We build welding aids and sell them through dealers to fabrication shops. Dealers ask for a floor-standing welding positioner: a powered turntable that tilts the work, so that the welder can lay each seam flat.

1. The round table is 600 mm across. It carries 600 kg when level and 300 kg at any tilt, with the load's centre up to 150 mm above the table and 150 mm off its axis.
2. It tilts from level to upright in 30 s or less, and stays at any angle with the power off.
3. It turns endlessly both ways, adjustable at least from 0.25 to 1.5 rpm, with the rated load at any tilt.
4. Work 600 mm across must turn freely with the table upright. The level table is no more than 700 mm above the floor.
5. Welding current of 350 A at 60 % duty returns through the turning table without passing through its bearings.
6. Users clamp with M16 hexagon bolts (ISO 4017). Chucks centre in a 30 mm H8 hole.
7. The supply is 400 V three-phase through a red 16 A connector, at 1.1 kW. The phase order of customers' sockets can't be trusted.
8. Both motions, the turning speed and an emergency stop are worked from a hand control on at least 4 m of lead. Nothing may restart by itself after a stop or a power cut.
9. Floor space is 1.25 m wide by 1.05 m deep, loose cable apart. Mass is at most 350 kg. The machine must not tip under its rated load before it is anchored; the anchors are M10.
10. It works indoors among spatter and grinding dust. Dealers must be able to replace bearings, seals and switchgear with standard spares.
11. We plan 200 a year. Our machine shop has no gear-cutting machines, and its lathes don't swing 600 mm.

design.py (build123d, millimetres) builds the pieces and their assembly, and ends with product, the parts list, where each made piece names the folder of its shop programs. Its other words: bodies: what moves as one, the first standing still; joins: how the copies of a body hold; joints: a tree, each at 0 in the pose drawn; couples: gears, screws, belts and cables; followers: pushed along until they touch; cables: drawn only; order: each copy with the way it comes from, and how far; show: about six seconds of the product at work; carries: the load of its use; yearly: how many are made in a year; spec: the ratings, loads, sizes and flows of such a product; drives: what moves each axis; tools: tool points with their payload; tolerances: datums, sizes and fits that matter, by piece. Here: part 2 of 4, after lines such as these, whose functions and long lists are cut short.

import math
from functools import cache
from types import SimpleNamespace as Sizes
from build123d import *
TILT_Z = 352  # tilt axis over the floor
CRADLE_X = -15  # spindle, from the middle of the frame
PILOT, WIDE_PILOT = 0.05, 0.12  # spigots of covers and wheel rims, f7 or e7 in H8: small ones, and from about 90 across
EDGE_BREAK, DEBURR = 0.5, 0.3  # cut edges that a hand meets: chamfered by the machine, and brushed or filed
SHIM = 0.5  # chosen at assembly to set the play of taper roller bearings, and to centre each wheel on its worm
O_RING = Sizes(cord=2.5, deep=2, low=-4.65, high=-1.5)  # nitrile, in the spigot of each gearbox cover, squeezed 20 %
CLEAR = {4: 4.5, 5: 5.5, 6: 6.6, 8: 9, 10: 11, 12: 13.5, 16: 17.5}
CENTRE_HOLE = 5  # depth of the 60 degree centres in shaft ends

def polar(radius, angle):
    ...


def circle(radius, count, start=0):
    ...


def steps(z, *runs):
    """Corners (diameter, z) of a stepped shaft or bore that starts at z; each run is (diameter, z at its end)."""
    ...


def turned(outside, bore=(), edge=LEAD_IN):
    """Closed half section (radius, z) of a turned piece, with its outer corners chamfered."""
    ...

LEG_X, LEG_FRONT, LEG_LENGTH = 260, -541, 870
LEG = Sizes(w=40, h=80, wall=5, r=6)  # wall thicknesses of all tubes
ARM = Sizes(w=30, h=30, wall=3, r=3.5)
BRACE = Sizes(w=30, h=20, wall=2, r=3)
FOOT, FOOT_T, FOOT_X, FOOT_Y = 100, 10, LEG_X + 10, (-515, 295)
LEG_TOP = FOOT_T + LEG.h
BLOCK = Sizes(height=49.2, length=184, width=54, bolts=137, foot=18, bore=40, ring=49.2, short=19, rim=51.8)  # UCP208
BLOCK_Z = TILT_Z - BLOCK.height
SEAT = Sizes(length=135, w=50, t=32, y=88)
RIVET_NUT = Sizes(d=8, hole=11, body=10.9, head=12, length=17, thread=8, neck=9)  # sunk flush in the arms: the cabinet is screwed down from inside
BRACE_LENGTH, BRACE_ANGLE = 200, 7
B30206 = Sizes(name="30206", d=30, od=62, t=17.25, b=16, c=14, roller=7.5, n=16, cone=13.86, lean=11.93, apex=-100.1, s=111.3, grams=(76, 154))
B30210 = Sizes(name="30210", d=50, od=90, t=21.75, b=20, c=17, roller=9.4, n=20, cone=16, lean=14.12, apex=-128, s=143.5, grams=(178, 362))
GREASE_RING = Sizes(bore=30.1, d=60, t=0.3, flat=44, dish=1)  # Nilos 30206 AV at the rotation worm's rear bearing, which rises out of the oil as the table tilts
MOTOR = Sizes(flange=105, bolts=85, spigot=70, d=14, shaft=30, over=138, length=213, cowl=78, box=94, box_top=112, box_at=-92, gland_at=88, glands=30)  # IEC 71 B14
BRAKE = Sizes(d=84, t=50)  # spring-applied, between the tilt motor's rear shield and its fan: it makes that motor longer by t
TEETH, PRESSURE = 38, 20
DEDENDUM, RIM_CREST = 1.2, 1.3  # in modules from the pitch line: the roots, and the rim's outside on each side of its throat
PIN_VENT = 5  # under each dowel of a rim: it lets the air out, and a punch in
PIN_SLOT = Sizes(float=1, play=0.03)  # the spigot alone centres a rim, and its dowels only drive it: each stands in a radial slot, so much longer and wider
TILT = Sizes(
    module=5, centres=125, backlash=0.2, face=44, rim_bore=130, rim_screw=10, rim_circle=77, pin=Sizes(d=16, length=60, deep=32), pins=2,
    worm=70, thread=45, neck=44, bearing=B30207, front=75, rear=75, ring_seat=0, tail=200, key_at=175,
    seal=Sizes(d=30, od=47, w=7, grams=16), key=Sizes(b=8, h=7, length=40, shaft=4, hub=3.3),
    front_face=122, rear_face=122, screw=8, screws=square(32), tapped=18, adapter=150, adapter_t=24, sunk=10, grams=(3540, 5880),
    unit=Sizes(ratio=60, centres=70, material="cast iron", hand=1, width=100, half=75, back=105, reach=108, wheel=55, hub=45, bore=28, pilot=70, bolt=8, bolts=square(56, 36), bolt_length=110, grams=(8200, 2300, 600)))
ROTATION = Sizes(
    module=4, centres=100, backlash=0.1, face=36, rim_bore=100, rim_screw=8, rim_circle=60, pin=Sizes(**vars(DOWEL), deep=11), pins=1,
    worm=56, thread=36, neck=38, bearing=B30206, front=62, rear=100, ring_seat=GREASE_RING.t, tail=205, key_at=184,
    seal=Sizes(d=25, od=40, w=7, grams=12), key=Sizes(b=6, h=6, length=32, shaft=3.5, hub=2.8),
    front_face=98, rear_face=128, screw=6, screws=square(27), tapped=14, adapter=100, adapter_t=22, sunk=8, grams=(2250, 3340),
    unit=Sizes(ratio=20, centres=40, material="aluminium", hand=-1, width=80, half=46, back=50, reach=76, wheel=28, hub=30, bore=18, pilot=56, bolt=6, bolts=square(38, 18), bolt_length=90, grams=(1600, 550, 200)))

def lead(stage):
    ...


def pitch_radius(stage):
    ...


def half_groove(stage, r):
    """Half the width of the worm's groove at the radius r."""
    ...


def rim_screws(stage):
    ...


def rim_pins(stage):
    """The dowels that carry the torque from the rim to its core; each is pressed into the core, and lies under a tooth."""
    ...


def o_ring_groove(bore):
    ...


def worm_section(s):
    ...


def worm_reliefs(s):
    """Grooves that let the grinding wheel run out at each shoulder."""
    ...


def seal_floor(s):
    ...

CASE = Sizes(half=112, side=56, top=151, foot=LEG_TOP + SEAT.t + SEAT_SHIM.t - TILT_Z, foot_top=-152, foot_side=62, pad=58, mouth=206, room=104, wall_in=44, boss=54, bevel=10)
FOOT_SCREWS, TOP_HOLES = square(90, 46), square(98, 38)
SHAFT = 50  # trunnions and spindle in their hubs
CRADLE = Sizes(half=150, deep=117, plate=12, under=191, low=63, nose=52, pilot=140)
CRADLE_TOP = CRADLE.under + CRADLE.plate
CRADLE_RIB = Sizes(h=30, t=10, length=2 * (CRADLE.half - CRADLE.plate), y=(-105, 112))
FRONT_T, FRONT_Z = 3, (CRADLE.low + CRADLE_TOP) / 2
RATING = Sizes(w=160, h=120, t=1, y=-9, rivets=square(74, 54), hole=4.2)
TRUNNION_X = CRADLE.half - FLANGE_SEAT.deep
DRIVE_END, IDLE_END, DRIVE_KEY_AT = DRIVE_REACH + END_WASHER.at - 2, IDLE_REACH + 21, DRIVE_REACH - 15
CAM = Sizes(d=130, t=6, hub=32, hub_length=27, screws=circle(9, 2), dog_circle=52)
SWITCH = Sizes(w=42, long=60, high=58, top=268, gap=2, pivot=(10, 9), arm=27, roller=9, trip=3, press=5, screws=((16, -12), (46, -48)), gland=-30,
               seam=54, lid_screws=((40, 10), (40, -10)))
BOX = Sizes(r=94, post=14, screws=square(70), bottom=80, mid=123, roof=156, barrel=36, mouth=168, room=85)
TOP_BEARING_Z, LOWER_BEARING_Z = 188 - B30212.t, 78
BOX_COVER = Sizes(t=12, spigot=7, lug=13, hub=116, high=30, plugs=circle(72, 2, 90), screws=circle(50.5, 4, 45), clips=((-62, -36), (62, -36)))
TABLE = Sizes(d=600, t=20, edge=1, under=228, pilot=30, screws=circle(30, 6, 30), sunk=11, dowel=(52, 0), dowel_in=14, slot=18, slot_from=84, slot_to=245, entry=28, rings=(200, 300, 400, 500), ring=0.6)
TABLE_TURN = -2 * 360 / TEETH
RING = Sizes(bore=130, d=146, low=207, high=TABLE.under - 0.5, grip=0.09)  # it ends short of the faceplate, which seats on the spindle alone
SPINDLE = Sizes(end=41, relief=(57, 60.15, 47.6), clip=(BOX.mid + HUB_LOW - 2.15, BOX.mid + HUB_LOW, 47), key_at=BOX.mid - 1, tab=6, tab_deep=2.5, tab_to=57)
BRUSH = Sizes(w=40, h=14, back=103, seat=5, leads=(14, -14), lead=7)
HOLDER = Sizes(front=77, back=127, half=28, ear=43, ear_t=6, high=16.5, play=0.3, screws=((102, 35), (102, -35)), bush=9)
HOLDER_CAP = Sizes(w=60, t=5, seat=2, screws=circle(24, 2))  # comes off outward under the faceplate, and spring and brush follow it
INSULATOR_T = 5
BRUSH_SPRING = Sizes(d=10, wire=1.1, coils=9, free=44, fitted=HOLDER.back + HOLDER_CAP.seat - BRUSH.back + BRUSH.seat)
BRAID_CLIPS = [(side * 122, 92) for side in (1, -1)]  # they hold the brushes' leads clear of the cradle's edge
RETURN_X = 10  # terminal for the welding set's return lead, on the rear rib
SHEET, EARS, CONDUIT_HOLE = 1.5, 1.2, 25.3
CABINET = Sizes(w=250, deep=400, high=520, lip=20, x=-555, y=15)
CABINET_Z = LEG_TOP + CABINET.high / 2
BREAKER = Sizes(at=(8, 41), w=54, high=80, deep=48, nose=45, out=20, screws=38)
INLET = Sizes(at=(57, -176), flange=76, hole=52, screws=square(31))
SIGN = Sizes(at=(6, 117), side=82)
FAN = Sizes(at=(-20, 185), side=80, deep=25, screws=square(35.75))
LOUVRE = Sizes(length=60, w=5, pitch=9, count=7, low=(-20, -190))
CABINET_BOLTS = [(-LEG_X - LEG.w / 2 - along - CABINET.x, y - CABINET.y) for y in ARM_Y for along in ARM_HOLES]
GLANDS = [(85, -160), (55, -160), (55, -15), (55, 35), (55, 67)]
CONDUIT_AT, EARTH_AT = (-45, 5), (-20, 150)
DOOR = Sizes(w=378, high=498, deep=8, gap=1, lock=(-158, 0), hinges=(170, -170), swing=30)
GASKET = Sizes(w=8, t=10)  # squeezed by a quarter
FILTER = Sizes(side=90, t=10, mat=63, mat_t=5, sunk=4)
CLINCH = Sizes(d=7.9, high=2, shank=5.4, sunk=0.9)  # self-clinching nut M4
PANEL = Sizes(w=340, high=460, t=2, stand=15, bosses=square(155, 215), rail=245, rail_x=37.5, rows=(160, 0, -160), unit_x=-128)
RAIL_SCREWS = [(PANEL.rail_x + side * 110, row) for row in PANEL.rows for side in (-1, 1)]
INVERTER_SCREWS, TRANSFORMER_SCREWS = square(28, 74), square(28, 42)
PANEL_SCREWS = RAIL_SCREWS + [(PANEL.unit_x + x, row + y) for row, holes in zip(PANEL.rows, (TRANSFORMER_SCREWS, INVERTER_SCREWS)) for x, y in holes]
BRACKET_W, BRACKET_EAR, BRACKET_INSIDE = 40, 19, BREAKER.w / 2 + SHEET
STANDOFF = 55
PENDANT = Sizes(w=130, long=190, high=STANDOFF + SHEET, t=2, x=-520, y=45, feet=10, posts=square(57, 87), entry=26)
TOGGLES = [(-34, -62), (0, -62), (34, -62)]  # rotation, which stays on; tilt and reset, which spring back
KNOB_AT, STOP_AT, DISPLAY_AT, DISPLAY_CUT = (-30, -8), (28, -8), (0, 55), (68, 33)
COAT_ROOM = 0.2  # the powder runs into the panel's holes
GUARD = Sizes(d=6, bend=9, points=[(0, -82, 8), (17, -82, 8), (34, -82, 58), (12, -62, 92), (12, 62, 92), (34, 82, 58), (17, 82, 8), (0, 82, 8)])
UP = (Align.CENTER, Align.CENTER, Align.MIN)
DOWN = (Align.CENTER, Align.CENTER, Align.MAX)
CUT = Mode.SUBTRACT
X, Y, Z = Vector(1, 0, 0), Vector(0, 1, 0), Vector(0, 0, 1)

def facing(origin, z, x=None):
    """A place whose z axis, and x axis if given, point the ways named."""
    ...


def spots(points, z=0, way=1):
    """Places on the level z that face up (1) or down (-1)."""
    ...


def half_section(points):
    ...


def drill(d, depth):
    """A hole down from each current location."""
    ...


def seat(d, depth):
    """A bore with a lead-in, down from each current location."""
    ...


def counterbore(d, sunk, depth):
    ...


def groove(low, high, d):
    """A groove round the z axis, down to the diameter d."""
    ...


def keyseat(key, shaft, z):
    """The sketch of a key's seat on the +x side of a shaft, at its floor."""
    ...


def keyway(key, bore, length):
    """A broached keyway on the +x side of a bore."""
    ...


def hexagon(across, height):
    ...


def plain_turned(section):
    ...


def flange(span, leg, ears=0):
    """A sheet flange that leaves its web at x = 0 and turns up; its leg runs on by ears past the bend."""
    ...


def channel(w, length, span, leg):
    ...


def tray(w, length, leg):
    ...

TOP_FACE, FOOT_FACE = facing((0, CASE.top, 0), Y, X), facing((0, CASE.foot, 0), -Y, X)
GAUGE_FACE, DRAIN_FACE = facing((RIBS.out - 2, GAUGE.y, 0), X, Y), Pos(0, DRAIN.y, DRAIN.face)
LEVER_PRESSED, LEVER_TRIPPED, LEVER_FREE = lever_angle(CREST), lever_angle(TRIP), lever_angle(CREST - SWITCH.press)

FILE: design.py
def holder_cap_outline():
    with BuildSketch() as outline:
        with Locations((0, -BRUSH.h / 2)):
            Rectangle(HOLDER_CAP.w, HOLDER.high, align=(Align.CENTER, Align.MIN))
        with Locations(*[(x, -BRUSH.h / 2) for x in BRUSH.leads]):
            SlotCenterToCenter(BRUSH.h, BRUSH.lead + 0.5, rotation=90, mode=CUT)  # notches for the leads
        with Locations(*HOLDER_CAP.screws):
            Circle(CLEAR[4] / 2, mode=CUT)
    return outline.sketch


def make_holder_cap():
    with BuildPart() as cap:
        extrude(holder_cap_outline(), HOLDER_CAP.t, dir=(0, 0, 1))
        Cylinder(BRUSH_SPRING.d / 2 + 0.25, HOLDER_CAP.seat, align=UP, mode=CUT)
    return cap.part


def make_holder_insulator():
    with BuildPart() as plate:
        with BuildSketch():
            with Locations(((HOLDER.front + HOLDER.back + HOLDER_CAP.t) / 2, 0)):
                RectangleRounded(HOLDER.back + HOLDER_CAP.t - HOLDER.front + 4, 2 * HOLDER.ear + 6, 3)
            with Locations(*HOLDER.screws):
                Circle(CLEAR[6] / 2, mode=CUT)
        extrude(amount=INSULATOR_T)
    return plate.part


def make_brush_spring():
    with BuildPart() as spring:
        Cylinder(BRUSH_SPRING.d / 2, BRUSH_SPRING.fitted, align=UP)
        Cylinder(BRUSH_SPRING.d / 2 - BRUSH_SPRING.wire, BRUSH_SPRING.fitted, align=UP, mode=CUT)
    return spring.part


# ================================================================ cabinet and pendant: the outside of each web lies on z = 0
def around(at, points):
    return [(at[0] + x, at[1] + y) for x, y in points]


BREAKER_SCREWS = around(BREAKER.at, circle(BREAKER.screws, 2))


def deburred(wall):
    """A folded channel of the cabinet, with the cut edges of its lips and their ends broken."""
    with BuildPart() as piece:
        add(wall)
        ends = piece.faces().filter_by(Axis.Y).filter_by(lambda face: face.bounding_box().size.Z > 2 * SHEET)
        chamfer([edge for edge in (ends + piece.faces().group_by(Axis.Z)[-1]).edges() if abs(edge.length - SHEET) > 0.01], DEBURR)
    return piece.part


def front_wall():
    with BuildPart() as wall:
        add(channel(CABINET.w, CABINET.high, CABINET.high, CABINET.lip))
        with BuildSketch():
            with Locations(BREAKER.at):
                Rectangle(BREAKER.w + 1, BREAKER.nose + 1)
            with Locations(INLET.at):
                Circle(INLET.hole / 2)
            with Locations(*BREAKER_SCREWS, *around(INLET.at, INLET.screws)):
                Circle(CLEAR[4] / 2)
        extrude(amount=SHEET, mode=CUT)
    return wall.part


def make_cabinet_front():
    return deburred(front_wall())


def rear_wall():
    with BuildPart() as wall:
        add(channel(CABINET.w, CABINET.high, CABINET.high, CABINET.lip))
        with BuildSketch():
            with Locations(FAN.at, LOUVRE.low):  # the fan blows in and the air leaves below, each through a filter
                with GridLocations(0, LOUVRE.pitch, 1, LOUVRE.count):
                    SlotOverall(LOUVRE.length, LOUVRE.w)
                with Locations(*FAN.screws):
                    Circle(CLEAR[4] / 2)
        extrude(amount=SHEET, mode=CUT)
    return wall.part


def make_cabinet_rear():
    return deburred(rear_wall())


def roof_channel():
    return channel(CABINET.w, CABINET.deep - 2 * SHEET, CABINET.deep - 2 * CABINET.lip, CABINET.lip)


def make_cabinet_roof():
    return deburred(roof_channel())


def make_cabinet_floor():
    with BuildPart() as floor:
        add(roof_channel())
        for points, d in ((CABINET_BOLTS, CLEAR[8]), (GLANDS, 16.2), ([CONDUIT_AT], CONDUIT_HOLE)):
            with Locations(*spots(points, SHEET)):
                drill(d, SHEET)
    return floor.part


def make_cabinet_back():
    with BuildPart() as back:
        Box(CABINET.deep - 10, CABINET.high - 10, SHEET, align=UP)
    return back.part


def make_cabinet_door():
    with BuildPart() as door:
        add(tray(DOOR.w, DOOR.high, DOOR.deep))
        with BuildSketch():
            with Locations(DOOR.lock):  # for a 19 mm cam lock
                Circle(19.2 / 2)
                Rectangle(20, 16.2, mode=Mode.INTERSECT)
        extrude(amount=SHEET, mode=CUT)
    return door.part


def make_mounting_panel():
    with BuildPart() as panel:
        with BuildSketch():
            RectangleRounded(PANEL.w, PANEL.high, 4)
            with Locations(*PANEL.bosses):
                Circle(4, mode=CUT)
            with Locations(*PANEL_SCREWS):
                Circle(CLINCH.shank / 2, mode=CUT)
        extrude(amount=-PANEL.t)
    return panel.part


def make_breaker_bracket():
    inside, ear = BRACKET_INSIDE, BREAKER.w / 2 + BRACKET_EAR
    with BuildPart() as bracket:
        add(channel(2 * (inside + SHEET), BRACKET_W, BRACKET_W, BREAKER.deep - SHEET))
        for side in (1, -1):
            with Locations(facing((side * (inside + 2 * SHEET), 0, BREAKER.deep + SHEET), (0, 0, -1), (-side, 0, 0))):
                add(flange(BRACKET_W, 3 * SHEET))
                Box(ear - inside - 2 * SHEET, BRACKET_W, SHEET, align=(Align.MAX, Align.CENTER, Align.MIN))
        with Locations(*spots(circle(BREAKER.screws, 2), BREAKER.deep + SHEET)):
            drill(CLEAR[4], SHEET)
    return bracket.part


def make_pendant_box():
    with BuildPart() as box:
        add(tray(PENDANT.w, PENDANT.long, PENDANT.high))
        with Locations(*spots(PENDANT.posts, SHEET)):
            drill(CLEAR[4], SHEET)
        with Locations(facing((0, -PENDANT.long / 2, PENDANT.entry), (0, -1, 0))):
            drill(CONDUIT_HOLE, SHEET)
    return box.part


def make_pendant_panel():
    with BuildPart() as panel:
        with BuildSketch():
            RectangleRounded(PENDANT.w, PENDANT.long, 3)
            for points, d in ((PENDANT.posts, CLEAR[4]), (TOGGLES, 12.2 + COAT_ROOM), ([KNOB_AT], 7.3 + COAT_ROOM), ([STOP_AT], 22.3 + COAT_ROOM)):
                with Locations(*points):
                    Circle(d / 2, mode=CUT)
            with Locations(DISPLAY_AT):
                Rectangle(*[size + COAT_ROOM for size in DISPLAY_CUT], mode=CUT)
        extrude(amount=PENDANT.t)
    return panel.part


def make_pendant_guard():
    with BuildPart() as guard:
        with BuildLine():
            FilletPolyline(*GUARD.points, radius=GUARD.bend)
        with BuildSketch(Plane(GUARD.points[0], z_dir=(1, 0, 0))):
            Circle(GUARD.d / 2)
        sweep()
    return guard.part


# ================================================================ bought: screws, pins and rings
CAP_HEAD = {4: (7, 3), 5: (8.5, 4), 6: (10, 5), 8: (13, 6), 10: (16, 8), 12: (18, 10), 14: (21, 12)}  # ISO 4762: head, key
HEX_HEAD = {4: (7, 2.8, 3.2), 6: (10, 4, 5.2), 8: (13, 5.3, 6.8), 10: (16, 6.4, 8.4), 16: (24, 10, 14.8)}  # ISO 4017 and 4032: flats, head, nut
WASHER = {6: (6.4, 12, 1.6), 8: (8.4, 16, 1.6), 10: (10.5, 20, 2), 12: (13, 24, 2.5), 14: (15, 28, 2.5)}  # ISO 7089
LOCK_WASHER = (17, 25.4, 3.4)  # DIN 25201, M16
SPRING_WASHER = (6.1, 11.8, 1.6)  # DIN 127, M6
SEALING_T = 1.5


def stepped(z, *runs, bore=0, edge=0.5):
    return plain_turned(turned(steps(z, *runs), steps(z, (bore, runs[-1][1])), edge))


def ring(bore, d, t):
    with BuildPart() as piece:
        Cylinder(d / 2, t, align=UP)
        Cylinder(bore / 2, t, align=UP, mode=CUT)
    return piece.part


def socket(key, top, deep):
    with BuildPart() as recess:
        with Locations((0, 0, top - deep)):
            add(hexagon(key, deep))
    return recess.part


@cache
def cap_screw(d, length):
    head, key = CAP_HEAD[d]
    with BuildPart() as screw:
        add(stepped(-length, (d, 0), (head, d)))
        add(socket(key, d, 0.55 * d), mode=CUT)
    return screw.part


@cache
def hex_bolt(d, length):
    with BuildPart() as bolt:
        add(stepped(-length, (d, 1)))
        add(hexagon(*HEX_HEAD[d][:2]))
    return bolt.part


@cache
def pan_screw(length):
    with BuildPart() as screw:
        add(stepped(-length, (4, 0), (8, 3.1), edge=0.4))
        with Locations((0, 0, 3.1)):
            Box(4, 1, 2, align=DOWN, mode=CUT)
            Box(1, 4, 2, align=DOWN, mode=CUT)
    return screw.part


def thin_nut(d, across, high):
    with BuildPart() as piece:
        add(hexagon(across, high))
        Cylinder(d / 2, high, align=UP, mode=CUT)
    return piece.part


def nut(d):
    return thin_nut(d, HEX_HEAD[d][0], HEX_HEAD[d][2])


def dowel(pin):
    return stepped(0, (pin.d, pin.length), edge=pin.d / 10)


def o_ring(bore):
    with BuildPart() as piece:
        Torus((o_ring_groove(bore)[2] + O_RING.cord) / 2, O_RING.cord / 2)
    return piece.part


def make_clinch_nut():
    return stepped(-CLINCH.sunk, (CLINCH.shank, 0), (CLINCH.d, CLINCH.high), bore=4, edge=0.1)


def make_vent_screw():
    with BuildPart() as screw:
        add(cap_screw(8, 10))
        Cylinder(1, 24, mode=CUT)
    return screw.part


def make_grub_screw():
    with BuildPart() as screw:
        add(stepped(-6, (8, 0)))
        add(socket(4, 0, 2.4), mode=CUT)
    return screw.part


def parallel_key(key):
    with BuildPart() as piece:
        with BuildSketch():
            SlotOverall(key.length, key.b)
        extrude(amount=key.h)
    return piece.part


def make_rivet():
    """A blind rivet, as set: the mandrel has broken off inside its dome."""
    grip = FRONT_T + RATING.t
    return plain_turned([(0, -grip - 5), (2, -grip - 5), (2.9, -grip - 1.5), (2.9, -grip), (2, -grip), (2, 0), (4.2, 0), (4.2, 0.6), (2.7, 1.4), (1.2, 1.7), (1.2, 0.3), (0, 0.3)])


def make_rivet_nut():
    n = RIVET_NUT
    return plain_turned(turned(steps(-n.length, (n.body, (n.body - n.head) / 2)) + [(n.head, 0)], steps(-n.length, (n.d, n.thread - n.length), (n.neck, 0)), 0.1))


def weld_stud(length):
    return plain_turned([(0, 0), (3.75, 0), (3.75, 1), (3, 1), (3, length - 0.6), (2.4, length), (0, length)])


def make_standoff():
    with BuildPart() as post:
        add(hexagon(7, STANDOFF))
        with Locations(*spots([(0, 0)], STANDOFF), *spots([(0, 0)], 0, -1)):
            drill(4, 10)
    return post.part


def make_rubber_foot():
    return plain_turned([(2.15, 0), (10, 0), (8.5, -PENDANT.feet), (4.5, -PENDANT.feet), (4.5, -2.8), (2.15, -2.8)])


def make_circlip():
    with BuildPart() as clip:
        with BuildSketch():
            with Locations((0, 1.2)):
                Circle(SPINDLE.clip[2] / 2 + 3.9)
            with Locations(*[(side * 5.7, -26.4) for side in (1, -1)]):
                RectangleRounded(6, 7, 1.5)
                Circle(1.25, mode=CUT)
            Circle(SPINDLE.clip[2] / 2, mode=CUT)
            Rectangle(6.3, 40, align=(Align.CENTER, Align.MAX), mode=CUT)
        extrude(amount=2)
    return clip.part


LOCKNUT = Sizes(d=70, high=11, washer=74, t=1.25)  # KM10 and MB10


def make_spindle_nut():
    with BuildPart() as piece:
        add(stepped(0, (LOCKNUT.d, LOCKNUT.high), bore=SHAFT, edge=1))
        with PolarLocations(LOCKNUT.d / 2, 4):
            Box(5, 6, LOCKNUT.high, align=UP, mode=CUT)
    return piece.part


def make_tab_washer():
    with BuildPart() as washer:
        with BuildSketch():
            Circle(30.5)
            with PolarLocations(LOCKNUT.washer / 2 - 4, 13):
                Rectangle(7.8, 5.5)
            Circle(SHAFT / 2 + 0.1, mode=CUT)
            with Locations((SHAFT / 2, 0)):
                Rectangle(2 * SPINDLE.tab_deep - 0.4, SPINDLE.tab - 0.2)
        extrude(amount=LOCKNUT.t)
        with Locations((LOCKNUT.d / 2 - 1, 0, LOCKNUT.t)):  # one tab is bent into a slot of the nut
            Box(4, 6, LOCKNUT.t, align=(Align.MIN, Align.CENTER, Align.MAX), mode=CUT)
            Box(LOCKNUT.t, 5.5, 5, align=(Align.MAX, Align.CENTER, Align.MAX))
    return washer.part


# ================================================================ bought: bearings, seals and oil fittings
def bearing_cup(b):
    slope = math.tan(math.radians(b.cone))
    return plain_turned([(0.04 - b.apex * slope, 0), (b.od / 2 - 1.5, 0), (b.od / 2, 1.5), (b.od / 2, b.c), (0.04 + (b.c - b.apex) * slope, b.c)])


def bearing_cone(b):
    taper = math.radians(b.cone - b.lean)
    slope, long = math.tan(math.radians(b.lean) - taper), 0.68 * b.b
    low, high = b.t - 0.87 * b.b, b.t - 0.19 * b.b
    small, large = (low - b.apex) * slope + 0.05, (high - b.apex) * slope + 0.05
    with BuildPart() as cone:
        revolve(half_section([(b.d / 2, b.t - b.b), (small + 0.12 * b.roller, b.t - b.b), (small + 0.12 * b.roller, low), (small, low), (large, high),
                              (large + 0.35 * b.roller, high), (large + 0.35 * b.roller, b.t), (b.d / 2 + 1.5, b.t), (b.d / 2, b.t - 1.5)]), Axis.Z)
        with Locations(*[Rot(0, 0, 360 * (k + 0.5) / b.n) * Pos(0, 0, b.apex) * Rot(0, b.lean, 0) * Pos(0, 0, b.s) for k in range(b.n)]):
            Cone((b.s - long / 2) * math.tan(taper), (b.s + long / 2) * math.tan(taper), long)
    return cone.part


def lip_seal(seal):
    r, h, w = seal.d / 2, (seal.od - seal.d) / 2, seal.w
    case = [(0.93, 0), (1, 0.1), (1, 0.9), (0.93, 1), (0.76, 1), (0.72, 0.95), (0.72, 0.28)]
    lip = [(0.3, 0.28), (0.25, 0.42), (0.4, 0.6), (0.4, 0.88), (0.23, 0.95), (0, 0.72), (0.205, 0.28), (0.22, 0)]
    return plain_turned([(r + a * h, b * w) for a, b in case] + [(r + a * w, b * w) for a, b in lip])


def make_grease_ring():
    """Clamped behind the cone, whose back face is z = 0; it is dished over the cage, and its edge runs at the cup's face."""
    g, edge = GREASE_RING, B30206.c - B30206.t + 0.05
    inside = [(g.bore / 2, 0), (g.flat / 2, 0), (g.flat / 2 + 2 * g.dish, g.dish)]
    lip = [(g.d / 2 - g.t, g.dish), (g.d / 2 - g.t, edge), (g.d / 2, edge), (g.d / 2, g.dish + g.t)]
    return plain_turned(inside + lip + [(r, z + g.t) for r, z in reversed(inside)])


SHIM_BORE = {62: 50, 72: 56, 125: 100}  # DIN 988


def shim(b):
    return ring(SHIM_BORE[b.od], b.od - 0.1, SHIM)


INSERT = Sizes(seat=80, wide=21, body=35, top=98, grubs=(-30, 90), grub_at=BLOCK.ring - BLOCK.short - 8)


def make_pillow_block():
    hub = INSERT.top - BLOCK.height
    with BuildPart() as housing:
        with BuildSketch(Plane.XZ):
            with Locations((0, BLOCK.height)):
                Circle(hub)
            Polygon((-1.12 * hub, 9), (1.12 * hub, 9), (hub - 0.5, BLOCK.height), (0.5 - hub, BLOCK.height), align=None)
        extrude(amount=BLOCK.width / 2, both=True)
        with BuildSketch(Plane.YZ):
            Trapezoid(INSERT.body + 10, INSERT.top + 1, 86, align=(Align.CENTER, Align.MIN))
        extrude(amount=BLOCK.length, both=True, mode=Mode.INTERSECT)
        with BuildPart(mode=Mode.ADD) as foot:
            with BuildSketch():
                RectangleRounded(BLOCK.length, BLOCK.width, 6)
            extrude(amount=BLOCK.foot)
            fillet(foot.edges().group_by(Axis.Z)[-1], 2)
        with Locations(Pos(0, 0, BLOCK.height) * Rot(0, -40, 0)):  # grease nipple
            Cylinder(3.5, hub + 3, align=UP)
            Cylinder(2.2, hub + 7, align=UP)
        with Locations(facing((0, 0, BLOCK.height), Y)):
            Cylinder(INSERT.seat / 2, INSERT.wide, mode=CUT)  # the seat is a sphere, so the insert lines itself up
            Cylinder(INSERT.seat / 2 - 2, BLOCK.width, mode=CUT)
        with BuildSketch():
            with PolarLocations(BLOCK.bolts / 2, 2):
                SlotOverall(21, 17)
        extrude(amount=BLOCK.foot, mode=CUT)
    return housing.part


def make_insert_outer_ring():
    return stepped(-INSERT.wide / 2, (INSERT.seat, INSERT.wide / 2), bore=BLOCK.rim + 0.1)


def grub_places(radius):
    return [facing((*polar(radius, a), INSERT.grub_at), (*polar(1, a), 0)) for a in INSERT.grubs]


def make_insert_inner_ring():
    with BuildPart() as inner:
        add(stepped(-BLOCK.short, (BLOCK.rim, BLOCK.ring - BLOCK.short), bore=BLOCK.bore))
        with Locations(*grub_places(BLOCK.rim / 2)):
            drill(8, 8)
    return inner.part


def make_drain_plug():
    with BuildPart() as plug:
        add(stepped(-12, (12, 0), (17, 3)))
        add(socket(6, 3, 7), mode=CUT)
    return plug.part


def make_filler_plug():
    with BuildPart() as plug:
        add(stepped(-12, (16, 0), (21, 3)))
        add(hexagon(17, 9))
    return plug.part


def make_sight_glass():
    with BuildPart() as glass:
        add(stepped(-10, (20, 1)))
        add(hexagon(24, 7))
        with Locations((0, 0, 7)):
            drill(16, 2)
    return glass.part


def make_reducer_label():
    with BuildPart() as label:
        Box(32, 52, 0.5, align=UP)
    return label.part


# ================================================================ bought: worm gear sets
def worm(s):
    root, top = s.worm / 2 - (1 + DEDENDUM) * s.module, s.worm / 2 + 0.5
    tip, mouth = half_groove(s, root), half_groove(s, top)
    with BuildPart() as turn:
        with BuildLine() as path:
            Helix(lead(s), lead(s), root)
        sweep(half_section([(root, -tip), (top, -mouth), (top, mouth), (root, tip)]), path.line, is_frenet=True)
    with BuildPart() as shaft:
        revolve(half_section(worm_section(s)), Axis.Z)
        turns = math.ceil((s.thread + mouth) / lead(s))
        for k in range(-turns, turns):
            with Locations((0, 0, k * lead(s))):
                add(turn.part, mode=CUT)
        for relief in worm_reliefs(s):
            groove(*relief)
        with Locations((0, 0, s.tail), facing((0, 0, worm_section(s)[0][1]), -Z)):
            Cone(0, CENTRE_HOLE * math.tan(math.radians(30)), CENTRE_HOLE, align=DOWN, mode=CUT)
        extrude(keyseat(s.key, s.unit.bore, s.key_at), s.key.h, mode=CUT)
    return shaft.part


def wheel_flank(s, r, z, side):
    """The angle of a tooth's flank at the radius r and the level z: what the worm's groove leaves of it on its way through the mesh."""
    def reach(turn):
        x, y = polar(r, turn)
        middle = lead(s) * math.atan2(z, s.centres - x) / math.tau
        wall = middle + side * (half_groove(s, math.hypot(s.centres - x, z)) - s.backlash / 2)
        return turn + math.degrees((wall - y) / pitch_radius(s))

    return side * min(side * reach(k / 4) for k in range(-80, 81))


def wheel_rim(s):
    """Throated, so that each tooth wraps the worm and bears along a line."""
    outside, hob = pitch_radius(s) + RIM_CREST * s.module, s.worm / 2 + (DEDENDUM - 1) * s.module
    with BuildPart() as gap:
        for z in [(s.face + 1) * (k / 8 - 0.5) for k in range(9)]:
            root = s.centres - math.sqrt(hob**2 - z**2)
            radii = [root + (outside + 0.5 - root) * k / 6 for k in range(7)]
            flanks = [[polar(r, tooth + wheel_flank(s, r, z, side)) for r in radii] for tooth, side in ((0, 1), (360 / TEETH, -1))]
            with BuildSketch(Plane.XY.offset(z)):
                with BuildLine():
                    for flank, end in zip(flanks, (0, -1)):
                        Spline(*flank)
                        Line(flanks[0][end], flanks[1][end])
                make_face()
        loft()
    with BuildPart() as rim:
        Cylinder(outside, s.face)
        Torus(s.centres, s.worm / 2 - 2 * s.module, mode=CUT)
        with PolarLocations(0, TEETH):
            add(gap.part, mode=CUT)
        with Locations((0, 0, s.face / 2)):
            seat(s.rim_bore, s.face)
            with Locations(*rim_screws(s)):
                drill(CLEAR[s.rim_screw], s.face)
            with Locations(*rim_pins(s)):
                drill(PIN_VENT, s.face)
        with BuildSketch(Plane.XY.offset(s.face / 2)):
            with Locations(*rim_pins(s)):
                SlotCenterToCenter(PIN_SLOT.float, s.pin.d + PIN_SLOT.play)
        extrude(amount=-s.pin.deep, mode=CUT)
    return rim.part


# ================================================================ bought: motors and first worm stages
MOTOR_SCREWS = circle(MOTOR.bolts / 2, 4, 45)
MOTOR_KEY, ROTOR = Sizes(b=5, hub=2.3), Sizes(d=66, at=-125, length=70)
FIN_FRONT, FIN_BACK, UNIT_FLANGE = -37, MOTOR.cowl - MOTOR.length, 8
MOTOR_ENTRY, SENSOR_ENTRY = [facing((MOTOR.box / 2, MOTOR.gland_at, MOTOR.box_at + k * MOTOR.glands), X, Y) for k in (0, 1)]


def motor_housing(*entries, brake=0):
    with BuildPart() as housing:
        with BuildSketch(Plane.XY.offset(FIN_FRONT)):
            Circle(0.44 * MOTOR.over)
            with PolarLocations(0.45 * MOTOR.over - 0.1, 36):
                Rectangle(0.1 * MOTOR.over, 2.5)
        extrude(amount=FIN_BACK - FIN_FRONT)
        add(stepped(FIN_BACK - 25, (0.88 * MOTOR.over, FIN_FRONT - 16), (0.96 * MOTOR.over, FIN_FRONT), (MOTOR.flange, 0), (MOTOR.spigot, 2.5)))
        if brake:
            add(stepped(FIN_BACK - 25 - brake, (BRAKE.d, FIN_BACK - 24)))
        with Locations(facing((0, MOTOR.box_top, MOTOR.box_at), Y, X)):
            Box(MOTOR.box, MOTOR.box - 12, MOTOR.box_top - 0.4 * MOTOR.over, align=DOWN)
            Box(MOTOR.box + 4, MOTOR.box - 8, 8, align=DOWN)
        with Locations(*entries):
            drill(16, 14)
        with Locations(*spots(MOTOR_SCREWS)):
            drill(6, 11)
        Cylinder(MOTOR.d / 2 + 0.05, 2 * MOTOR.length, mode=CUT)
        add(ring(MOTOR.d, ROTOR.d + 0.6, ROTOR.length + 0.1).moved(Pos(0, 0, ROTOR.at - 0.05)), mode=CUT)
    return housing.part


def make_motor_cowl(brake=0):
    r, end = MOTOR.over / 2, -MOTOR.length - brake
    with BuildPart() as cowl:
        revolve(half_section([(0, end), (r - 19, end), (r - 14, end + 3), (r, end + 30), (r, FIN_BACK), (r - 2, FIN_BACK), (r - 2, end + 30.5), (r - 15.5, end + 4.5), (r - 19.5, end + 2), (0, end + 2)]), Axis.Z)
        with Locations(*[(11 * i, 11 * j, end) for i in range(-4, 5) for j in range(-4, 5) if math.hypot(i, j) < 4.1]):
            Box(8, 8, 6, mode=CUT)  # grille
        with Locations(*[facing((*polar(r - 1, a), FIN_BACK - 14), (*polar(1, a), 0)) for a in (20, 160, 270)]):
            Cylinder(4, 4, align=UP)  # screw heads
    return cowl.part


def make_motor_shaft(brake=0):
    end = -MOTOR.length - brake
    with BuildPart() as shaft:
        add(stepped(end + 14, (28, end + 36), (MOTOR.d, ROTOR.at), (ROTOR.d, ROTOR.at + ROTOR.length), (MOTOR.d, MOTOR.shaft), edge=0.7))
        with Locations((0, 0, MOTOR.shaft / 2)):
            Box(MOTOR.d / 2 + 2, MOTOR_KEY.b, 20, align=(Align.MIN, Align.CENTER, Align.CENTER))
        with Locations((0, 0, end + 25)):
            with PolarLocations(30, 7):
                Box(38, 3, 20)  # fan
    return shaft.part


def motor_seat(u):
    """The motor's flange on a first stage, whose output runs along z."""
    return facing((u.reach, u.hand * u.centres, 0), -X, -Y)


def input_diameter(u):
    return 2 * (u.centres - u.wheel) - 1

def unit_case(u):
    side = u.centres + input_diameter(u) / 2 + 16
    with BuildPart() as case:
        with BuildSketch() as outline:
            with Locations((0, u.hand * (side - u.back) / 2)):
                Rectangle(2 * u.half, side + u.back)
            ends = outline.vertices().group_by(Axis.Y)[::u.hand]
            fillet(ends[0], u.back - u.bolts[0][1] - 2 * u.bolt)
            fillet(outline.vertices().group_by(Axis.Y)[::u.hand][-1], 10)
        extrude(amount=u.width / 2, both=True)
        fillet(case.edges().group_by(Axis.Z)[0] + case.edges().group_by(Axis.Z)[-1], 3)
        with Locations((0, u.hand * side, 0)):
            with Locations(*[(0, 0, z * u.width / 6) for z in range(-2, 3)]):
                Box(2 * u.half - 24, 8, u.width / 12, mode=CUT)  # cooling ribs
        add(stepped(-u.width / 2 - 3, (u.pilot - PILOT, u.width / 2 + 3)))
        with Locations(motor_seat(u)):
            add(stepped(0, (MOTOR.flange, UNIT_FLANGE), (50, u.reach - u.half + 6)))
            with Locations(*spots([(0, 0)], 0, -1)):
                drill(MOTOR.spigot, 3.5)
                drill(input_diameter(u) - 1.9, 12)
                with Locations((0, 0, -11.95)):
                    drill(input_diameter(u) + 0.1, u.reach + u.half - 19.9)
                with Locations(*MOTOR_SCREWS):
                    drill(CLEAR[6], UNIT_FLANGE)
        Cylinder(u.wheel + 1, u.width / 4 + 1, mode=CUT)
        with Locations((0, 0, u.width / 2 + 0.5)):
            drill(u.hub + 0.1, 2 * u.width)  # a cap closes the outer end
        with Locations(*spots(u.bolts, u.width / 2)):
            counterbore(u.bolt, u.bolt, u.width)
    return case.part


def unit_output(s):
    u = s.unit
    with BuildPart() as wheel:
        add(stepped(-u.width / 2, (u.hub, -u.width / 8), (2 * u.wheel, u.width / 8), (u.hub, u.width / 2), bore=u.bore))
        keyway(s.key, u.bore, u.width)
    return wheel.part


def unit_input(u):
    with BuildPart() as shaft:
        add(stepped(3.5, (input_diameter(u) - 2, 12), (input_diameter(u), u.reach + u.half - 8), edge=0.2))
        Cylinder(MOTOR.d / 2, MOTOR.shaft + 2, align=UP, mode=CUT)
        keyway(MOTOR_KEY, MOTOR.d, MOTOR.shaft)
    return shaft.part


# ================================================================ bought: switches, brushes and switchgear
GLAND = Sizes(d=16, thread=8, flats=19, high=23, bore=10)
FITTING = Sizes(d=25, thread=10, flats=30, high=18, bore=20.4)
RETURN_STUD = Sizes(d=10, foot=24, clamp=14, high=60)  # the braids are clamped on its insulator; the welding lead's lug goes on top, under a washer and a nut
RAIL = Sizes(w=35, high=7.5, hat=27, t=1)  # EN 60715


def gland(g):
    with BuildPart() as body:
        add(stepped(-g.thread, (g.d, 1), (g.flats - 1, g.high), edge=1))
        add(hexagon(g.flats, 5))
        with Locations((0, 0, 7)):
            add(hexagon(g.flats, g.high - 11))
        Cylinder(g.bore / 2, 3 * g.high, mode=CUT)
    return body.part


SWITCH_ENTRY = facing((SWITCH.long, SWITCH.gland, 0), X, Y)


def make_limit_switch():
    """x runs outward, y up; the lever swings between two ears."""
    with BuildPart() as body:
        Box(SWITCH.long, SWITCH.high, SWITCH.w, align=(Align.MIN, Align.MAX, Align.CENTER))
        fillet(body.edges().filter_by(Axis.X), 2)
        with Locations((SWITCH.long, 0, 0)):
            Box(28, 12, SWITCH.w, mode=CUT)
        with BuildSketch(Plane.XZ.offset(SWITCH.seam)):
            with Locations((SWITCH.long / 2, 0)):
                Rectangle(SWITCH.long + 2, SWITCH.w + 2)
                Rectangle(SWITCH.long - 1, SWITCH.w - 1, mode=CUT)
        extrude(amount=0.8, mode=CUT)  # seam of the lid
        with Locations(*[facing((x, 0, z), Y, X) for x, z in SWITCH.lid_screws]):
            Cylinder(3.5, 3, align=UP)
            with Locations((0, 0, 3)):
                Box(7, 1, 1.2, align=DOWN, mode=CUT)
        with BuildSketch() as ear:
            with Locations(SWITCH.pivot):
                Circle(5)
                Rectangle(10, SWITCH.pivot[1] + 1, align=(Align.CENTER, Align.MAX))
        extrude(amount=4.5, both=True)
        with Locations(SWITCH.pivot):
            Box(14, 2 * SWITCH.pivot[1], 4.2, mode=CUT)
            Cylinder(2.05, 10, mode=CUT)
        with Locations(*SWITCH.screws):
            Cylinder(CLEAR[5] / 2, SWITCH.w, mode=CUT)
        with Locations(SWITCH_ENTRY):
            drill(GLAND.d, 14)
    return body.part


def make_switch_lever():
    with BuildPart() as lever:
        with BuildSketch():
            with Locations((SWITCH.arm / 2, 0)):
                SlotCenterToCenter(SWITCH.arm, 8)
        extrude(amount=2, both=True)
        Cylinder(2, 9)
        with Locations((SWITCH.arm, 0)):
            Cylinder(SWITCH.roller, 7)
    return lever.part


def cable_tie(leads):
    """Drawn tight round two leads that lie side by side."""
    apart, d = sum(leads) / 2, max(leads)
    with BuildPart() as tie:
        with BuildSketch():
            SlotCenterToCenter(apart, d + 2.4)
            SlotCenterToCenter(apart, d, mode=CUT)
        extrude(amount=2.4, both=True)
        with Locations((-(apart + d) / 2 - 0.1, 0, 0)):
            Box(5.5, 7.5, 8, align=(Align.MAX, Align.CENTER, Align.CENTER))
    return tie.part


CLIP = Sizes(w=12, t=0.8, liner=1.5, reach=8.5, tail=6)  # reach: from the screw to the side of the lead
LUG = Sizes(d=12, t=0.8, sleeve=4.9, neck=11, length=21.5)


def clip_axis(d):
    return facing((CLIP.reach + d / 2, 0, d / 2 + CLIP.liner + CLIP.t), Y)


def lead_clip(d):
    """A rubber-lined P-clip; its screw stands on the origin, and the lead runs along y."""
    outside = d / 2 + CLIP.liner + CLIP.t
    with BuildPart() as clip:
        with Locations((-CLIP.tail, 0)):
            Box(CLIP.tail + CLIP.reach + d / 2, CLIP.w, 2 * CLIP.t, align=(Align.MIN, Align.CENTER, Align.MIN))
        with Locations(clip_axis(d)):
            Cylinder(outside, CLIP.w + 2.4)
            Cylinder(d / 2, CLIP.w + 2.4, mode=CUT)
        Cylinder(2.65, 4, mode=CUT)
    return clip.part


def earth_lug(hole):
    """A crimped ring terminal; its wire leaves along x."""
    with BuildPart() as lug:
        with BuildSketch():
            Circle(LUG.d / 2)
            Rectangle(LUG.neck + 1, 3.4, align=(Align.MIN, Align.CENTER))
            Circle(hole / 2, mode=CUT)
        extrude(amount=LUG.t)
        with Locations(facing((LUG.neck, 0, 2), X)):
            Cylinder(LUG.sleeve / 2, LUG.length - LUG.neck, align=UP)
    return lug.part


def make_brush():
    with BuildPart() as brush:
        with Locations((BRUSH.back, 0)):
            Box(BRUSH.back - RING.bore / 2, BRUSH.w, BRUSH.h, align=(Align.MAX, Align.CENTER, Align.MIN))
        Cylinder(RING.d / 2, BRUSH.h, align=UP, mode=CUT)
        with Locations(facing((BRUSH.back, 0, BRUSH.h / 2), X)):
            drill(BRUSH_SPRING.d + 0.4, BRUSH.seat)
    return brush.part


def make_insulating_bush():
    return stepped(-HOLDER.ear_t + 0.5, (HOLDER.bush - 0.1, 0), (13, 2), bore=6.2, edge=0.2)


def make_return_terminal():
    with BuildPart() as post:
        add(stepped(-8, (8, 0), (24, RETURN_STUD.foot), (RETURN_STUD.d, RETURN_STUD.high)))
        with Locations((0, 0, 6)):
            add(hexagon(25, 12))
        with Locations((0, 0, RETURN_STUD.foot)):
            add(hexagon(16, RETURN_STUD.clamp))
    return post.part


def make_din_rail():
    with BuildPart() as rail:
        with BuildSketch(Plane.YZ):
            Rectangle(RAIL.hat, RAIL.high, align=(Align.CENTER, Align.MIN))
            with Locations((0, RAIL.high)):
                Rectangle(RAIL.w, RAIL.t, align=(Align.CENTER, Align.MAX))
                Rectangle(RAIL.hat - 2 * RAIL.t, RAIL.high - RAIL.t, align=(Align.CENTER, Align.MAX), mode=CUT)
        extrude(amount=PANEL.rail / 2, both=True)
        with Locations(*[(x - PANEL.rail_x, 0, RAIL.t) for x, row in RAIL_SCREWS[:2]]):
            drill(CLEAR[4], RAIL.t)
    return rail.part


def module(m):
    """A rail-mounted unit, with a terminal screw for each pole on both shoulders; z = 0 is the panel."""
    with BuildPart() as unit:
        with Locations((0, 0, 3)):
            Box(m.w, m.high, m.shoulder - 3, align=UP)
            Box(m.w, min(45, m.high / 2), m.deep - 3, align=UP)
            Box(m.w, RAIL.w - 1, RAIL.high - 3, align=UP, mode=CUT)  # its clips catch 0.5 behind the rail
        with Locations((0, 0, RAIL.high)):
            Box(m.w, RAIL.w + 0.1, RAIL.t + 0.05, align=DOWN, mode=CUT)
        with Locations((0, 0, m.shoulder)):
            with GridLocations(m.w / m.poles, m.high - 14, m.poles, 2):
                drill(min(7, m.w / m.poles - 2), 5)
        if m.handle:
            with Locations((0, -8, m.deep)):
                Box(m.w - 6, 8, 9, align=UP)
    return unit.part


DRIVE_BREAKER = Sizes(at=(115, 0), w=54, high=80, shoulder=52, deep=73, poles=3, handle=True)  # at: along the rail, and which rail
PROTECTOR = Sizes(at=(60, 0), w=45, high=90, shoulder=56, deep=80, poles=3, handle=True)
CONTROL_BREAKER = Sizes(at=(14, 0), w=36, high=80, shoulder=52, deep=73, poles=2, handle=True)
SUPPLY = Sizes(at=(-42, 0), w=53, high=90, shoulder=44, deep=62, poles=4, handle=False)
CONTACTOR = Sizes(at=(90, 1), w=45, high=77, shoulder=62, deep=115, poles=5, handle=False)
PHASE_RELAY = Sizes(at=(127, 1), w=18, high=90, shoulder=44, deep=66, poles=3, handle=False)
RELAY = Sizes(at=(-38, 1), w=16, high=78, shoulder=40, deep=72, poles=2, handle=False)
TERMINALS = Sizes(at=(40, 2), w=149, high=48, shoulder=44, deep=50, poles=24, handle=False)
INVERTER = Sizes(w=72, high=160, deep=130, foot=3)
TRANSFORMER = Sizes(w=70, high=96, deep=78, foot=3)


def footed(size, screws):
    with BuildPart() as foot:
        Box(size.w, size.high, size.foot, align=UP)
        with Locations(*spots(screws, size.foot)):
            drill(CLEAR[4], size.foot)
    return foot.part


def make_inverter():
    with BuildPart() as drive:
        add(footed(INVERTER, INVERTER_SCREWS))
        Box(INVERTER.w, INVERTER.high - 26, INVERTER.deep, align=UP)
        with Locations((0, 0, 22)):
            with GridLocations(8, 0, 8, 1):
                Box(5, INVERTER.high - 26, 34, mode=CUT)  # heat sink
        with Locations((0, 25, INVERTER.deep)):
            Box(56, 60, 4, align=UP)  # keypad
    return drive.part


def make_transformer():
    with BuildPart() as iron:
        add(footed(TRANSFORMER, TRANSFORMER_SCREWS))
        Box(TRANSFORMER.w, 36, TRANSFORMER.deep - 12, align=UP)
        with Locations((0, 0, 12)):
            Box(TRANSFORMER.w - 24, 68, TRANSFORMER.deep - 36, align=UP)
        Box(TRANSFORMER.w - 20, 20, TRANSFORMER.deep, align=UP)
    return iron.part


def make_main_breaker():
    """z = 0 is the wall's outside, and z runs into the cabinet."""
    with BuildPart() as breaker:
        with Locations((0, 0, SHEET)):
            Box(BREAKER.w, BREAKER.high, BREAKER.deep, align=UP)
            Box(BREAKER.w, BREAKER.nose, BREAKER.out + SHEET, align=DOWN)
        with Locations((0, 0, -BREAKER.out)):
            with GridLocations(BREAKER.w / 3, 0, 2, 1):
                Box(0.5, BREAKER.nose, 1, mode=CUT)  # seams between the poles
        with Locations((0, -9, -BREAKER.out)):
            with GridLocations(BREAKER.w / 3, 0, 3, 1):
                Box(12, 17, 8, mode=CUT)
                Box(8, 6, 18)
            with Locations((0, -2, -9)):
                Box(BREAKER.w - 6, 8, 5)  # the bar that ties the three handles
    return breaker.part


def make_supply_inlet():
    with BuildPart() as inlet:
        with BuildSketch():
            RectangleRounded(INLET.flange, INLET.flange, 6)
            with Locations(*INLET.screws):
                Circle(CLEAR[4] / 2, mode=CUT)
        extrude(amount=-5)
        add(stepped(-42, (56, -12), (62, -1), (INLET.hole - 2, 30)))
        with BuildSketch(Plane.XY.offset(-42)):
            Circle(31)
            with Locations((30, 0)):
                Circle(10)
            make_hull()
        extrude(amount=-7)  # flap
        with BuildSketch(Plane.XY.offset(-49)):
            RectangleRounded(22, 26, 2)
        extrude(amount=-0.6)  # raised field for its ratings
        with Locations((-33, 0, -46)):
            Box(14, 26, 26, align=UP)  # its hinge
        with Locations(facing((-35, 0, -32), Y, X)):
            Cylinder(1.5, 28)  # pin
            with Locations((0, 3, 0)):
                Box(10, 1, 26, mode=CUT)  # parting of flap and body
    return inlet.part


def make_warning_sign():
    with BuildPart() as sign:
        with BuildSketch() as outline:
            RegularPolygon(SIGN.side / math.sqrt(3), 3, rotation=90)
            fillet(outline.vertices(), 2)
        extrude(amount=-0.5)
    return sign.part


def make_fan():
    with BuildPart() as fan:
        with BuildSketch():
            RectangleRounded(FAN.side, FAN.side, 4)
            Circle(38.2, mode=CUT)
            with Locations(*FAN.screws):
                Circle(2.15, mode=CUT)
        extrude(amount=FAN.deep)
        Cylinder(17.5, FAN.deep - 1, align=UP)
        for turn in (0, 90):
            Box(FAN.side - 1, 4, 3, align=UP, rotation=(0, 0, turn))
        with Locations((0, 0, 14)):
            with PolarLocations(26, 7):
                Box(21, 1.5, 19, rotation=(35, 0, 0))
    return fan.part


def make_filter_grille():
    with BuildPart() as grille:
        with BuildSketch():
            RectangleRounded(FILTER.side, FILTER.side, 5)
            with GridLocations(0, LOUVRE.pitch, 1, LOUVRE.count):
                Rectangle(LOUVRE.length, LOUVRE.w, mode=CUT)
        extrude(amount=FILTER.t)
        Box(FILTER.mat, FILTER.mat, FILTER.mat_t, align=UP, mode=CUT)
        with Locations(*spots(FAN.screws, FILTER.t)):
            drill(8.5, FILTER.sunk)
            drill(CLEAR[4], FILTER.t)
    return grille.part


def make_filter_mat():
    with BuildPart() as mat:
        Box(FILTER.mat, FILTER.mat, FILTER.mat_t, align=UP)
    return mat.part


def make_door_gasket():
    with BuildPart() as strip:
        with BuildSketch():
            RectangleRounded(DOOR.w - 4 * SHEET, DOOR.high - 4 * SHEET, 3)
            offset(amount=-GASKET.w, mode=CUT)
        extrude(amount=GASKET.t)
    return strip.part


HINGE = Sizes(d=10, length=50, pin=6, lift=18, back=6)
LOCK = Sizes(d=19, flats=16, head=23, plug=13, cam=35, grip=DOOR.deep + DOOR.gap + SHEET)
LOCK_END = facing((0, 0, -LOCK.grip - 2), -Z, X)


def make_hinge_lower_half():
    with BuildPart() as half:
        add(stepped(-HINGE.length / 2, (HINGE.d, 0), (HINGE.pin, HINGE.lift), edge=0.9))
        with Locations((0, 0, -HINGE.length / 4)):
            Box(HINGE.back, 4, HINGE.length / 2 - 2, align=(Align.MIN, Align.CENTER, Align.CENTER))  # welding back
    return half.part


def make_hinge_upper_half():
    with BuildPart() as half:
        add(stepped(0, (HINGE.d, HINGE.length / 2), edge=0.9))
        with Locations((0, 0, HINGE.length / 4)):
            Box(4, HINGE.back, HINGE.length / 2 - 2, align=(Align.CENTER, Align.MAX, Align.CENTER))
        Cylinder(HINGE.pin / 2 + 0.05, HINGE.lift + 1, align=UP, mode=CUT)
    return half.part


def make_lock_barrel():
    with BuildPart() as barrel:
        Cylinder(LOCK.d / 2, LOCK.grip - 0.2, align=DOWN)
        Box(LOCK.d, LOCK.flats, 2 * LOCK.grip, mode=Mode.INTERSECT)
        add(stepped(0, (LOCK.head, 2.5)))
        Cylinder(LOCK.plug / 2 + 0.05, 3 * LOCK.grip, mode=CUT)
    return barrel.part


def make_lock_plug():
    with BuildPart() as plug:
        add(stepped(-LOCK.grip, (LOCK.plug, 2.5)))
        Box(2.3, 7.8, 8, mode=CUT)
        with Locations((0, 0, -LOCK.grip)):
            Box(6, 6, 2, align=DOWN)
        with Locations(LOCK_END):
            drill(4, 7)
    return plug.part


def make_lock_cam():
    with BuildPart() as cam:
        with BuildSketch(Plane.XY.offset(-LOCK.grip)):
            with Locations(((LOCK.cam - LOCK.flats / 2) / 2, 0)):
                SlotOverall(LOCK.cam + LOCK.flats / 2, LOCK.flats)
            Rectangle(6, 6, mode=CUT)
        extrude(amount=-2)
    return cam.part


def make_toggle_switch():
    with BuildPart() as switch:
        Box(19, 29, 20, align=DOWN)
        add(stepped(-1, (12, 12)))
        with Locations((0, 0, 11)):
            Cone(2, 3, 18.5, align=UP)
        with Locations((0, 0, -20)):
            with GridLocations(10.5, 9.5, 2, 3):
                Box(6.3, 0.8, 8, align=DOWN)
    return switch.part


def make_potentiometer():
    with BuildPart() as pot:
        add(stepped(-8.5, (16.5, 0), (7, 7), (6, 20), edge=0.3))
        with Locations((0, 3, 20)):
            Box(6, 3, 10, align=DOWN, mode=CUT)
        with Locations((0, -12, -2)):
            with GridLocations(5, 0, 3, 1):
                Box(2, 11, 0.5)
    return pot.part


def make_speed_knob():
    with BuildPart() as knob:
        add(stepped(0, (20, 16), edge=1))
        with PolarLocations(10.3, 20):
            Cylinder(1, 16, align=UP, mode=CUT)
        with BuildSketch():
            Circle(2.992)
            with Locations((0, 3)):
                Rectangle(6, 3, mode=CUT)
        extrude(amount=13, mode=CUT)
        Cylinder(8, 3, align=UP, mode=CUT)
    return knob.part


def make_stop_button():
    with BuildPart() as body:
        add(stepped(-13, (22, 0), (29.5, 11), (16, 20)))
        with Locations((0, 0, -13)):
            Box(15, 15, 34, align=DOWN)  # two break contacts
    return body.part


def make_stop_head():
    return stepped(20, (30, 39), edge=3)


def make_speed_display():
    with BuildPart() as meter:
        Box(DISPLAY_CUT[0] + 4, DISPLAY_CUT[1] + 3, 3, align=UP)
        Box(DISPLAY_CUT[0] - 0.2, DISPLAY_CUT[1] - 0.2, 28, align=DOWN)
        with Locations((0, 0, -PENDANT.t)):
            Box(DISPLAY_CUT[0] + 1, 12, 3, align=DOWN)  # spring catches
    return meter.part


# ================================================================ places
def flipped(place, z=0):
    """The level z of a place, facing back."""
    return place * facing((0, 0, z), -Z, X)


def on(place, points, z=0, way=1):
    return [place * spot for spot in spots(points, z, way)]


def sealing(place):
    """Where the O-ring lies on a cover's spigot."""
    return place * Pos(0, 0, (O_RING.low + O_RING.high) / 2)


def key_place(key, shaft, z):
    return facing((shaft / 2 - key.shaft, 0, z), X, Z)


def worm_places(s, axis):
    """Where the pieces on a worm's axis lie; the first stage and the motor are at its +z end."""
    unit = axis * Pos(0, 0, s.rear_face + s.adapter_t + s.unit.width / 2)
    front = axis * Pos(0, 0, -s.front - s.bearing.t)
    return Sizes(axis=axis, bearings=[front, flipped(axis, s.rear + s.bearing.t)], shim=flipped(front), cap=flipped(axis, -s.front_face), adapter=axis * Pos(0, 0, s.rear_face),
                 seal=flipped(axis, s.rear_face + seal_floor(s) + s.seal.w), key=axis * key_place(s.key, s.unit.bore, s.key_at), unit=unit, motor=unit * motor_seat(s.unit))


SIDES = (-1, 1)
LEG_Z, ARM_Z, LEG_SIDE = FOOT_T + LEG.h / 2, LEG_TOP - ARM.h / 2, -LEG_X - LEG.w / 2
BRACE_WAY = Vector(-math.cos(math.radians(BRACE_ANGLE)), 0, math.sin(math.radians(BRACE_ANGLE)))
BRACE_Z = LEG_TOP - ARM.h - BRACE_LENGTH * BRACE_WAY.Z + BRACE.h / 2 * BRACE_WAY.X
PLATE_AT = Pos(-LEG_X, 0, BLOCK_Z)
INSERT_AT = facing((-LEG_X, 0, TILT_Z), X, Z)
SEATS = [Pos(LEG_X, 0, LEG_TOP + SEAT.t) * Rot(0, 0, turn) * Pos(0, SEAT.y) for turn in (180, 0)]

CASE_AT, WHEEL_AT = facing((LEG_X, 0, TILT_Z), X, Y), facing((LEG_X, 0, TILT_Z), X, -Z)
FOOT_SEATS = on(Pos(LEG_X, 0, LEG_TOP), [(x, y) for y, x in FOOT_SCREWS], 0, -1)
CASE_TOP = CASE_AT * TOP_FACE
COVERS = [facing((LEG_X + side * CASE.pad, 0, TILT_Z), X * side, Z) for side in SIDES]
TILT_DRIVE = worm_places(TILT, facing((LEG_X, 0, TILT_Z - TILT.centres), Y, Z))

CRADLE_AT = Pos(CRADLE_X, 0, TILT_Z)
IDLE_AT, DRIVE_AT = TRUNNIONS = [CRADLE_AT * facing((side * TRUNNION_X, 0, 0), X * side, -Z) for side in SIDES]
CHEEKS = [CRADLE_AT * facing((side * (CRADLE.half - CRADLE.plate), 0, 0), X * side, Z) for side in SIDES]
CAM_AT = flipped(IDLE_AT, IDLE_END + CAM.hub_length)
SWITCHES = [facing((LEG_SIDE - SWITCH.w / 2, side * SWITCH.gap, SWITCH.top), X * side, Y * side) for side in (1, -1)]  # level, upright
LEVERS = [place * Pos(*SWITCH.pivot) * Rot(0, 0, angle) for place, angle in zip(SWITCHES, (LEVER_TRIPPED, LEVER_FREE))]
FRONT_AT = CRADLE_AT * facing((0, -CRADLE.deep, FRONT_Z), -Y, X)
RATING_AT = FRONT_AT * Pos(0, RATING.y, FRONT_T)
RIBS_AT = [CRADLE_AT * facing((0, y, CRADLE.under - CRADLE_RIB.h / 2), Y, X) for y in CRADLE_RIB.y]
RIB_TERMINAL = RIBS_AT[1] * Pos(RETURN_X, 0, CRADLE_RIB.t / 2)
RETURN_SEAT = RETURN_STUD.foot + RETURN_STUD.clamp

TABLE_AT = CRADLE_AT * Rot(0, 0, TABLE_TURN)
HUB_AT = TABLE_AT * Pos(0, 0, BOX.mid)
BOX_COVER_AT = flipped(CRADLE_AT, BOX.bottom)
SPINDLE_CAP_AT = BOX_COVER_AT * Pos(0, 0, BOX_COVER.high)
DRAINS = [CASE_AT * DRAIN_FACE, *on(BOX_COVER_AT, BOX_COVER.plugs, BOX_COVER.t)]
MOTOR_LEAD, SENSOR_LEAD = 9, 7
LEAD_DIP = Sizes(radius=36, angle=45)  # the bend of each lead behind its clip
CLIPS = [place * Rot(0, 0, turn) for place, turn in zip(on(BOX_COVER_AT, BOX_COVER.clips, BOX_COVER.t), (180, 0))]
TOP_BEARING, LOWER_BEARING = CRADLE_AT * Pos(0, 0, TOP_BEARING_Z), flipped(CRADLE_AT, LOWER_BEARING_Z)
WASHER_Z = LOWER_BEARING_Z - B30210.t - LOCKNUT.t
ROTATION_DRIVE = worm_places(ROTATION, CRADLE_AT * facing((ROTATION.centres, 0, BOX.mid), Y, -X))
HOLDERS = [CRADLE_AT * Pos(0, 0, CRADLE_TOP + INSULATOR_T) * Rot(0, 0, turn) for turn in (0, 180)]
TOP_CLIPS = [place * Rot(0, 0, turn) for place, turn in zip(on(CRADLE_AT, BRAID_CLIPS, CRADLE_TOP), (0, 180))]
SLAG_GUARD_AT = flipped(TABLE_AT, TABLE.under)
DRIVES = (TILT_DRIVE, ROTATION_DRIVE)

FLOOR_AT = Pos(CABINET.x, CABINET.y, LEG_TOP)
FRONT_WALL, REAR_WALL = [facing((CABINET.x, CABINET.y + side * CABINET.deep / 2, CABINET_Z), Y * -side, X * side) for side in SIDES]
FILTERS = on(REAR_WALL, [FAN.at, LOUVRE.low], 0, -1)
BACK_AT = facing((CABINET.x + CABINET.w / 2 - SHEET, CABINET.y, CABINET_Z), -X, -Y)
PANEL_AT = BACK_AT * Pos(0, 0, SHEET + PANEL.stand + PANEL.t)
TRANSFORMER_AT, INVERTER_AT = [PANEL_AT * Pos(PANEL.unit_x, row) for row in PANEL.rows[:2]]
DOOR_AT = facing((CABINET.x - CABINET.w / 2 - DOOR.gap - DOOR.deep, CABINET.y, CABINET_Z), X, Y)
LOCK_AT = DOOR_AT * facing((*DOOR.lock, 0), -Z, -X)
UNLOCKED = LOCK_AT * Rot(0, 0, 90)  # as the door is hung
HINGES = [Pos(CABINET.x - CABINET.w / 2 - HINGE.back, CABINET.y + DOOR.w / 2 + HINGE.back, CABINET_Z + z) for z in DOOR.hinges]
PENDANT_AT = Pos(PENDANT.x, PENDANT.y, LEG_TOP + CABINET.high + PENDANT.feet)
KEYS_AT = PENDANT_AT * Pos(0, 0, PENDANT.high)
CONDUIT_ENDS = [*on(FLOOR_AT, [CONDUIT_AT], 0, -1), PENDANT_AT * facing((0, -PENDANT.long / 2, PENDANT.entry), -Y, X)]
FLOOR_GLANDS = on(FLOOR_AT, GLANDS, 0, -1)
EARTH_STUDS = [FLOOR_AT * Pos(*EARTH_AT, SHEET + 1), DOOR_AT * Pos(DOOR.w / 2 - 60, -DOOR.hinges[0], SHEET + 1)]  # on each stud's flange
EARTH_LUGS = [EARTH_STUDS[k] * Pos(0, 0, WASHER[6][2] + over * LUG.t) * Rot(0, 0, turn) for k, over, turn in ((0, 0, -110), (0, 1, -40), (1, 0, -60))]
EARTH_TOPS = [place * Pos(0, 0, LUG.t) for place in EARTH_LUGS[1:]]
CABINET_SEATS = on(FLOOR_AT, CABINET_BOLTS, SHEET + WASHER[8][2])
FRAME_LUG = CABINET_SEATS[0] * Rot(0, 0, 90)


def on_rail(m, k=0):
    return PANEL_AT * Pos(m.at[0] - k * (m.w + 2), PANEL.rows[m.at[1]])


# ================================================================ cables
def spot(place):
    return [round(v, 2) for v in place.position]


def aim(place):
    return [round(v, 3) for v in place.z_axis.direction]


def leaving(place, *levels):
    return [place * Pos(0, 0, z) for z in levels or (0,)]


def entering(place, *levels):
    return [flipped(place, z) for z in levels or (0,)]


def cable(d, finish, **runs):
    """A cable through points or places, body by body; it runs along each place's z axis."""
    stops = [(body, stop) for body, run in runs.items() for stop in run]
    points = [stop.position if isinstance(stop, Location) else Vector(stop) for body, stop in stops]
    through = []
    for (body, stop), before, at, after in zip(stops, points[:1] + points, points, points[1:] + points[-1:]):
        if not isinstance(stop, Location):
            stop = facing(at, sum(leg.normalized() for leg in (at - before, after - at) if leg.length))
        through.append([body, spot(stop), aim(stop)])
    return {"d": d, "finish": finish, "through": through}


def clamp(m, side, across=0, k=0):
    """Where a wire enters a rail-mounted unit from above (1) or below (-1)."""
    return on_rail(m, k) * facing((across, side * m.high / 2, m.shoulder - 14), Y * side, X)


def link(d, finish, start, end, *points):
    """A wire between two terminals of the cabinet, by way of points over the mounting panel."""
    return cable(d, finish, frame=[start, *[(PANEL_AT * Pos(p)).position for p in points], flipped(end)])


def inverter_clamp(side, across):
    return INVERTER_AT * facing((across, side * (INVERTER.high / 2 - 13), 90), Y * side, X)


def transformer_clamp(side):
    return TRANSFORMER_AT * facing((TRANSFORMER.w / 2 - 10, side * 5, TRANSFORMER.deep - 5), X, Y)


def breaker_clamp(side, across=0):
    return FRONT_WALL * Pos(*BREAKER.at) * facing((across, side * BREAKER.high / 2, 25), Y * side, X)


def inlet_clamp(across):
    return FRONT_WALL * Pos(INLET.at[0] + across, INLET.at[1], 30)


def crimp(lug):
    """Where a wire leaves a ring terminal."""
    return lug * facing((LUG.length, 0, 2), X)


def clipped(clip, d):
    """A lead's way under the head of the cover's screw and through its clip, toward the front."""
    axis = (clip * clip_axis(d)).position
    rear, front = [axis + Y * side * 0.6 * CLIP.w for side in (1, -1)]
    rise, back = polar(LEAD_DIP.radius, LEAD_DIP.angle)
    return [facing(rear + (0, back, rise - LEAD_DIP.radius), (0, -rise, back)), facing(rear, -Y), facing(front, -Y)]


def pendant_wire(at, deep, *points):
    return cable(3, "grey plastic", frame=[flipped(CONDUIT_ENDS[1], -FITTING.thread), *[(PENDANT_AT * Pos(p)).position for p in points], KEYS_AT * Pos(*at, -deep)])


GLAND_IN = (GLAND.high, -GLAND.thread)
GLAND_OUT = GLAND_IN[::-1]
POWER, CONTROL, EARTH, RUBBER = "black plastic", "blue plastic", "#9ab818 plastic", "black rubber"
CONDUIT_COIL = [  # the pendant's spare conduit lies in three turns on the cabinet and hangs to the floor
    (-540, -125, 644), (-590, -160, 641), (-660, -185, 636), (-750, -190, 622), (-838, -130, 612), (-858, -20, 614), (-815, 95, 622), (-705, 170, 636),
    (-600, 197, 643), (-510, 190, 643), (-430, 145, 640), (-385, 30, 630), (-385, -95, 626), (-450, -185, 622), (-545, -212, 610), (-645, -224, 598),
    (-715, -175, 596), (-728, -60, 598), (-712, 80, 610), (-640, 160, 621), (-530, 174, 621), (-430, 160, 618), (-368, 55, 572), (-355, -60, 547),
    (-381, -160, 515), (-456, -222, 477), (-564, -238, 452), (-659, -228, 469), (-722, -185, 510), (-752, -125, 565), (-715, -88, 620), (-630, -95, 622),
    (-540, -112, 621), (-460, -102, 622), (-395, -95, 600), (-384, -108, 535), (-356, -135, 455), (-370, -192, 346), (-415, -232, 223), (-485, -272, 119), (-589, -330, 35),
    (-675, -382, 11), (-760, -383, 11), (-815, -319, 11), (-805, -203, 11), (-750, -130, 11), (-645, -30, 11)]
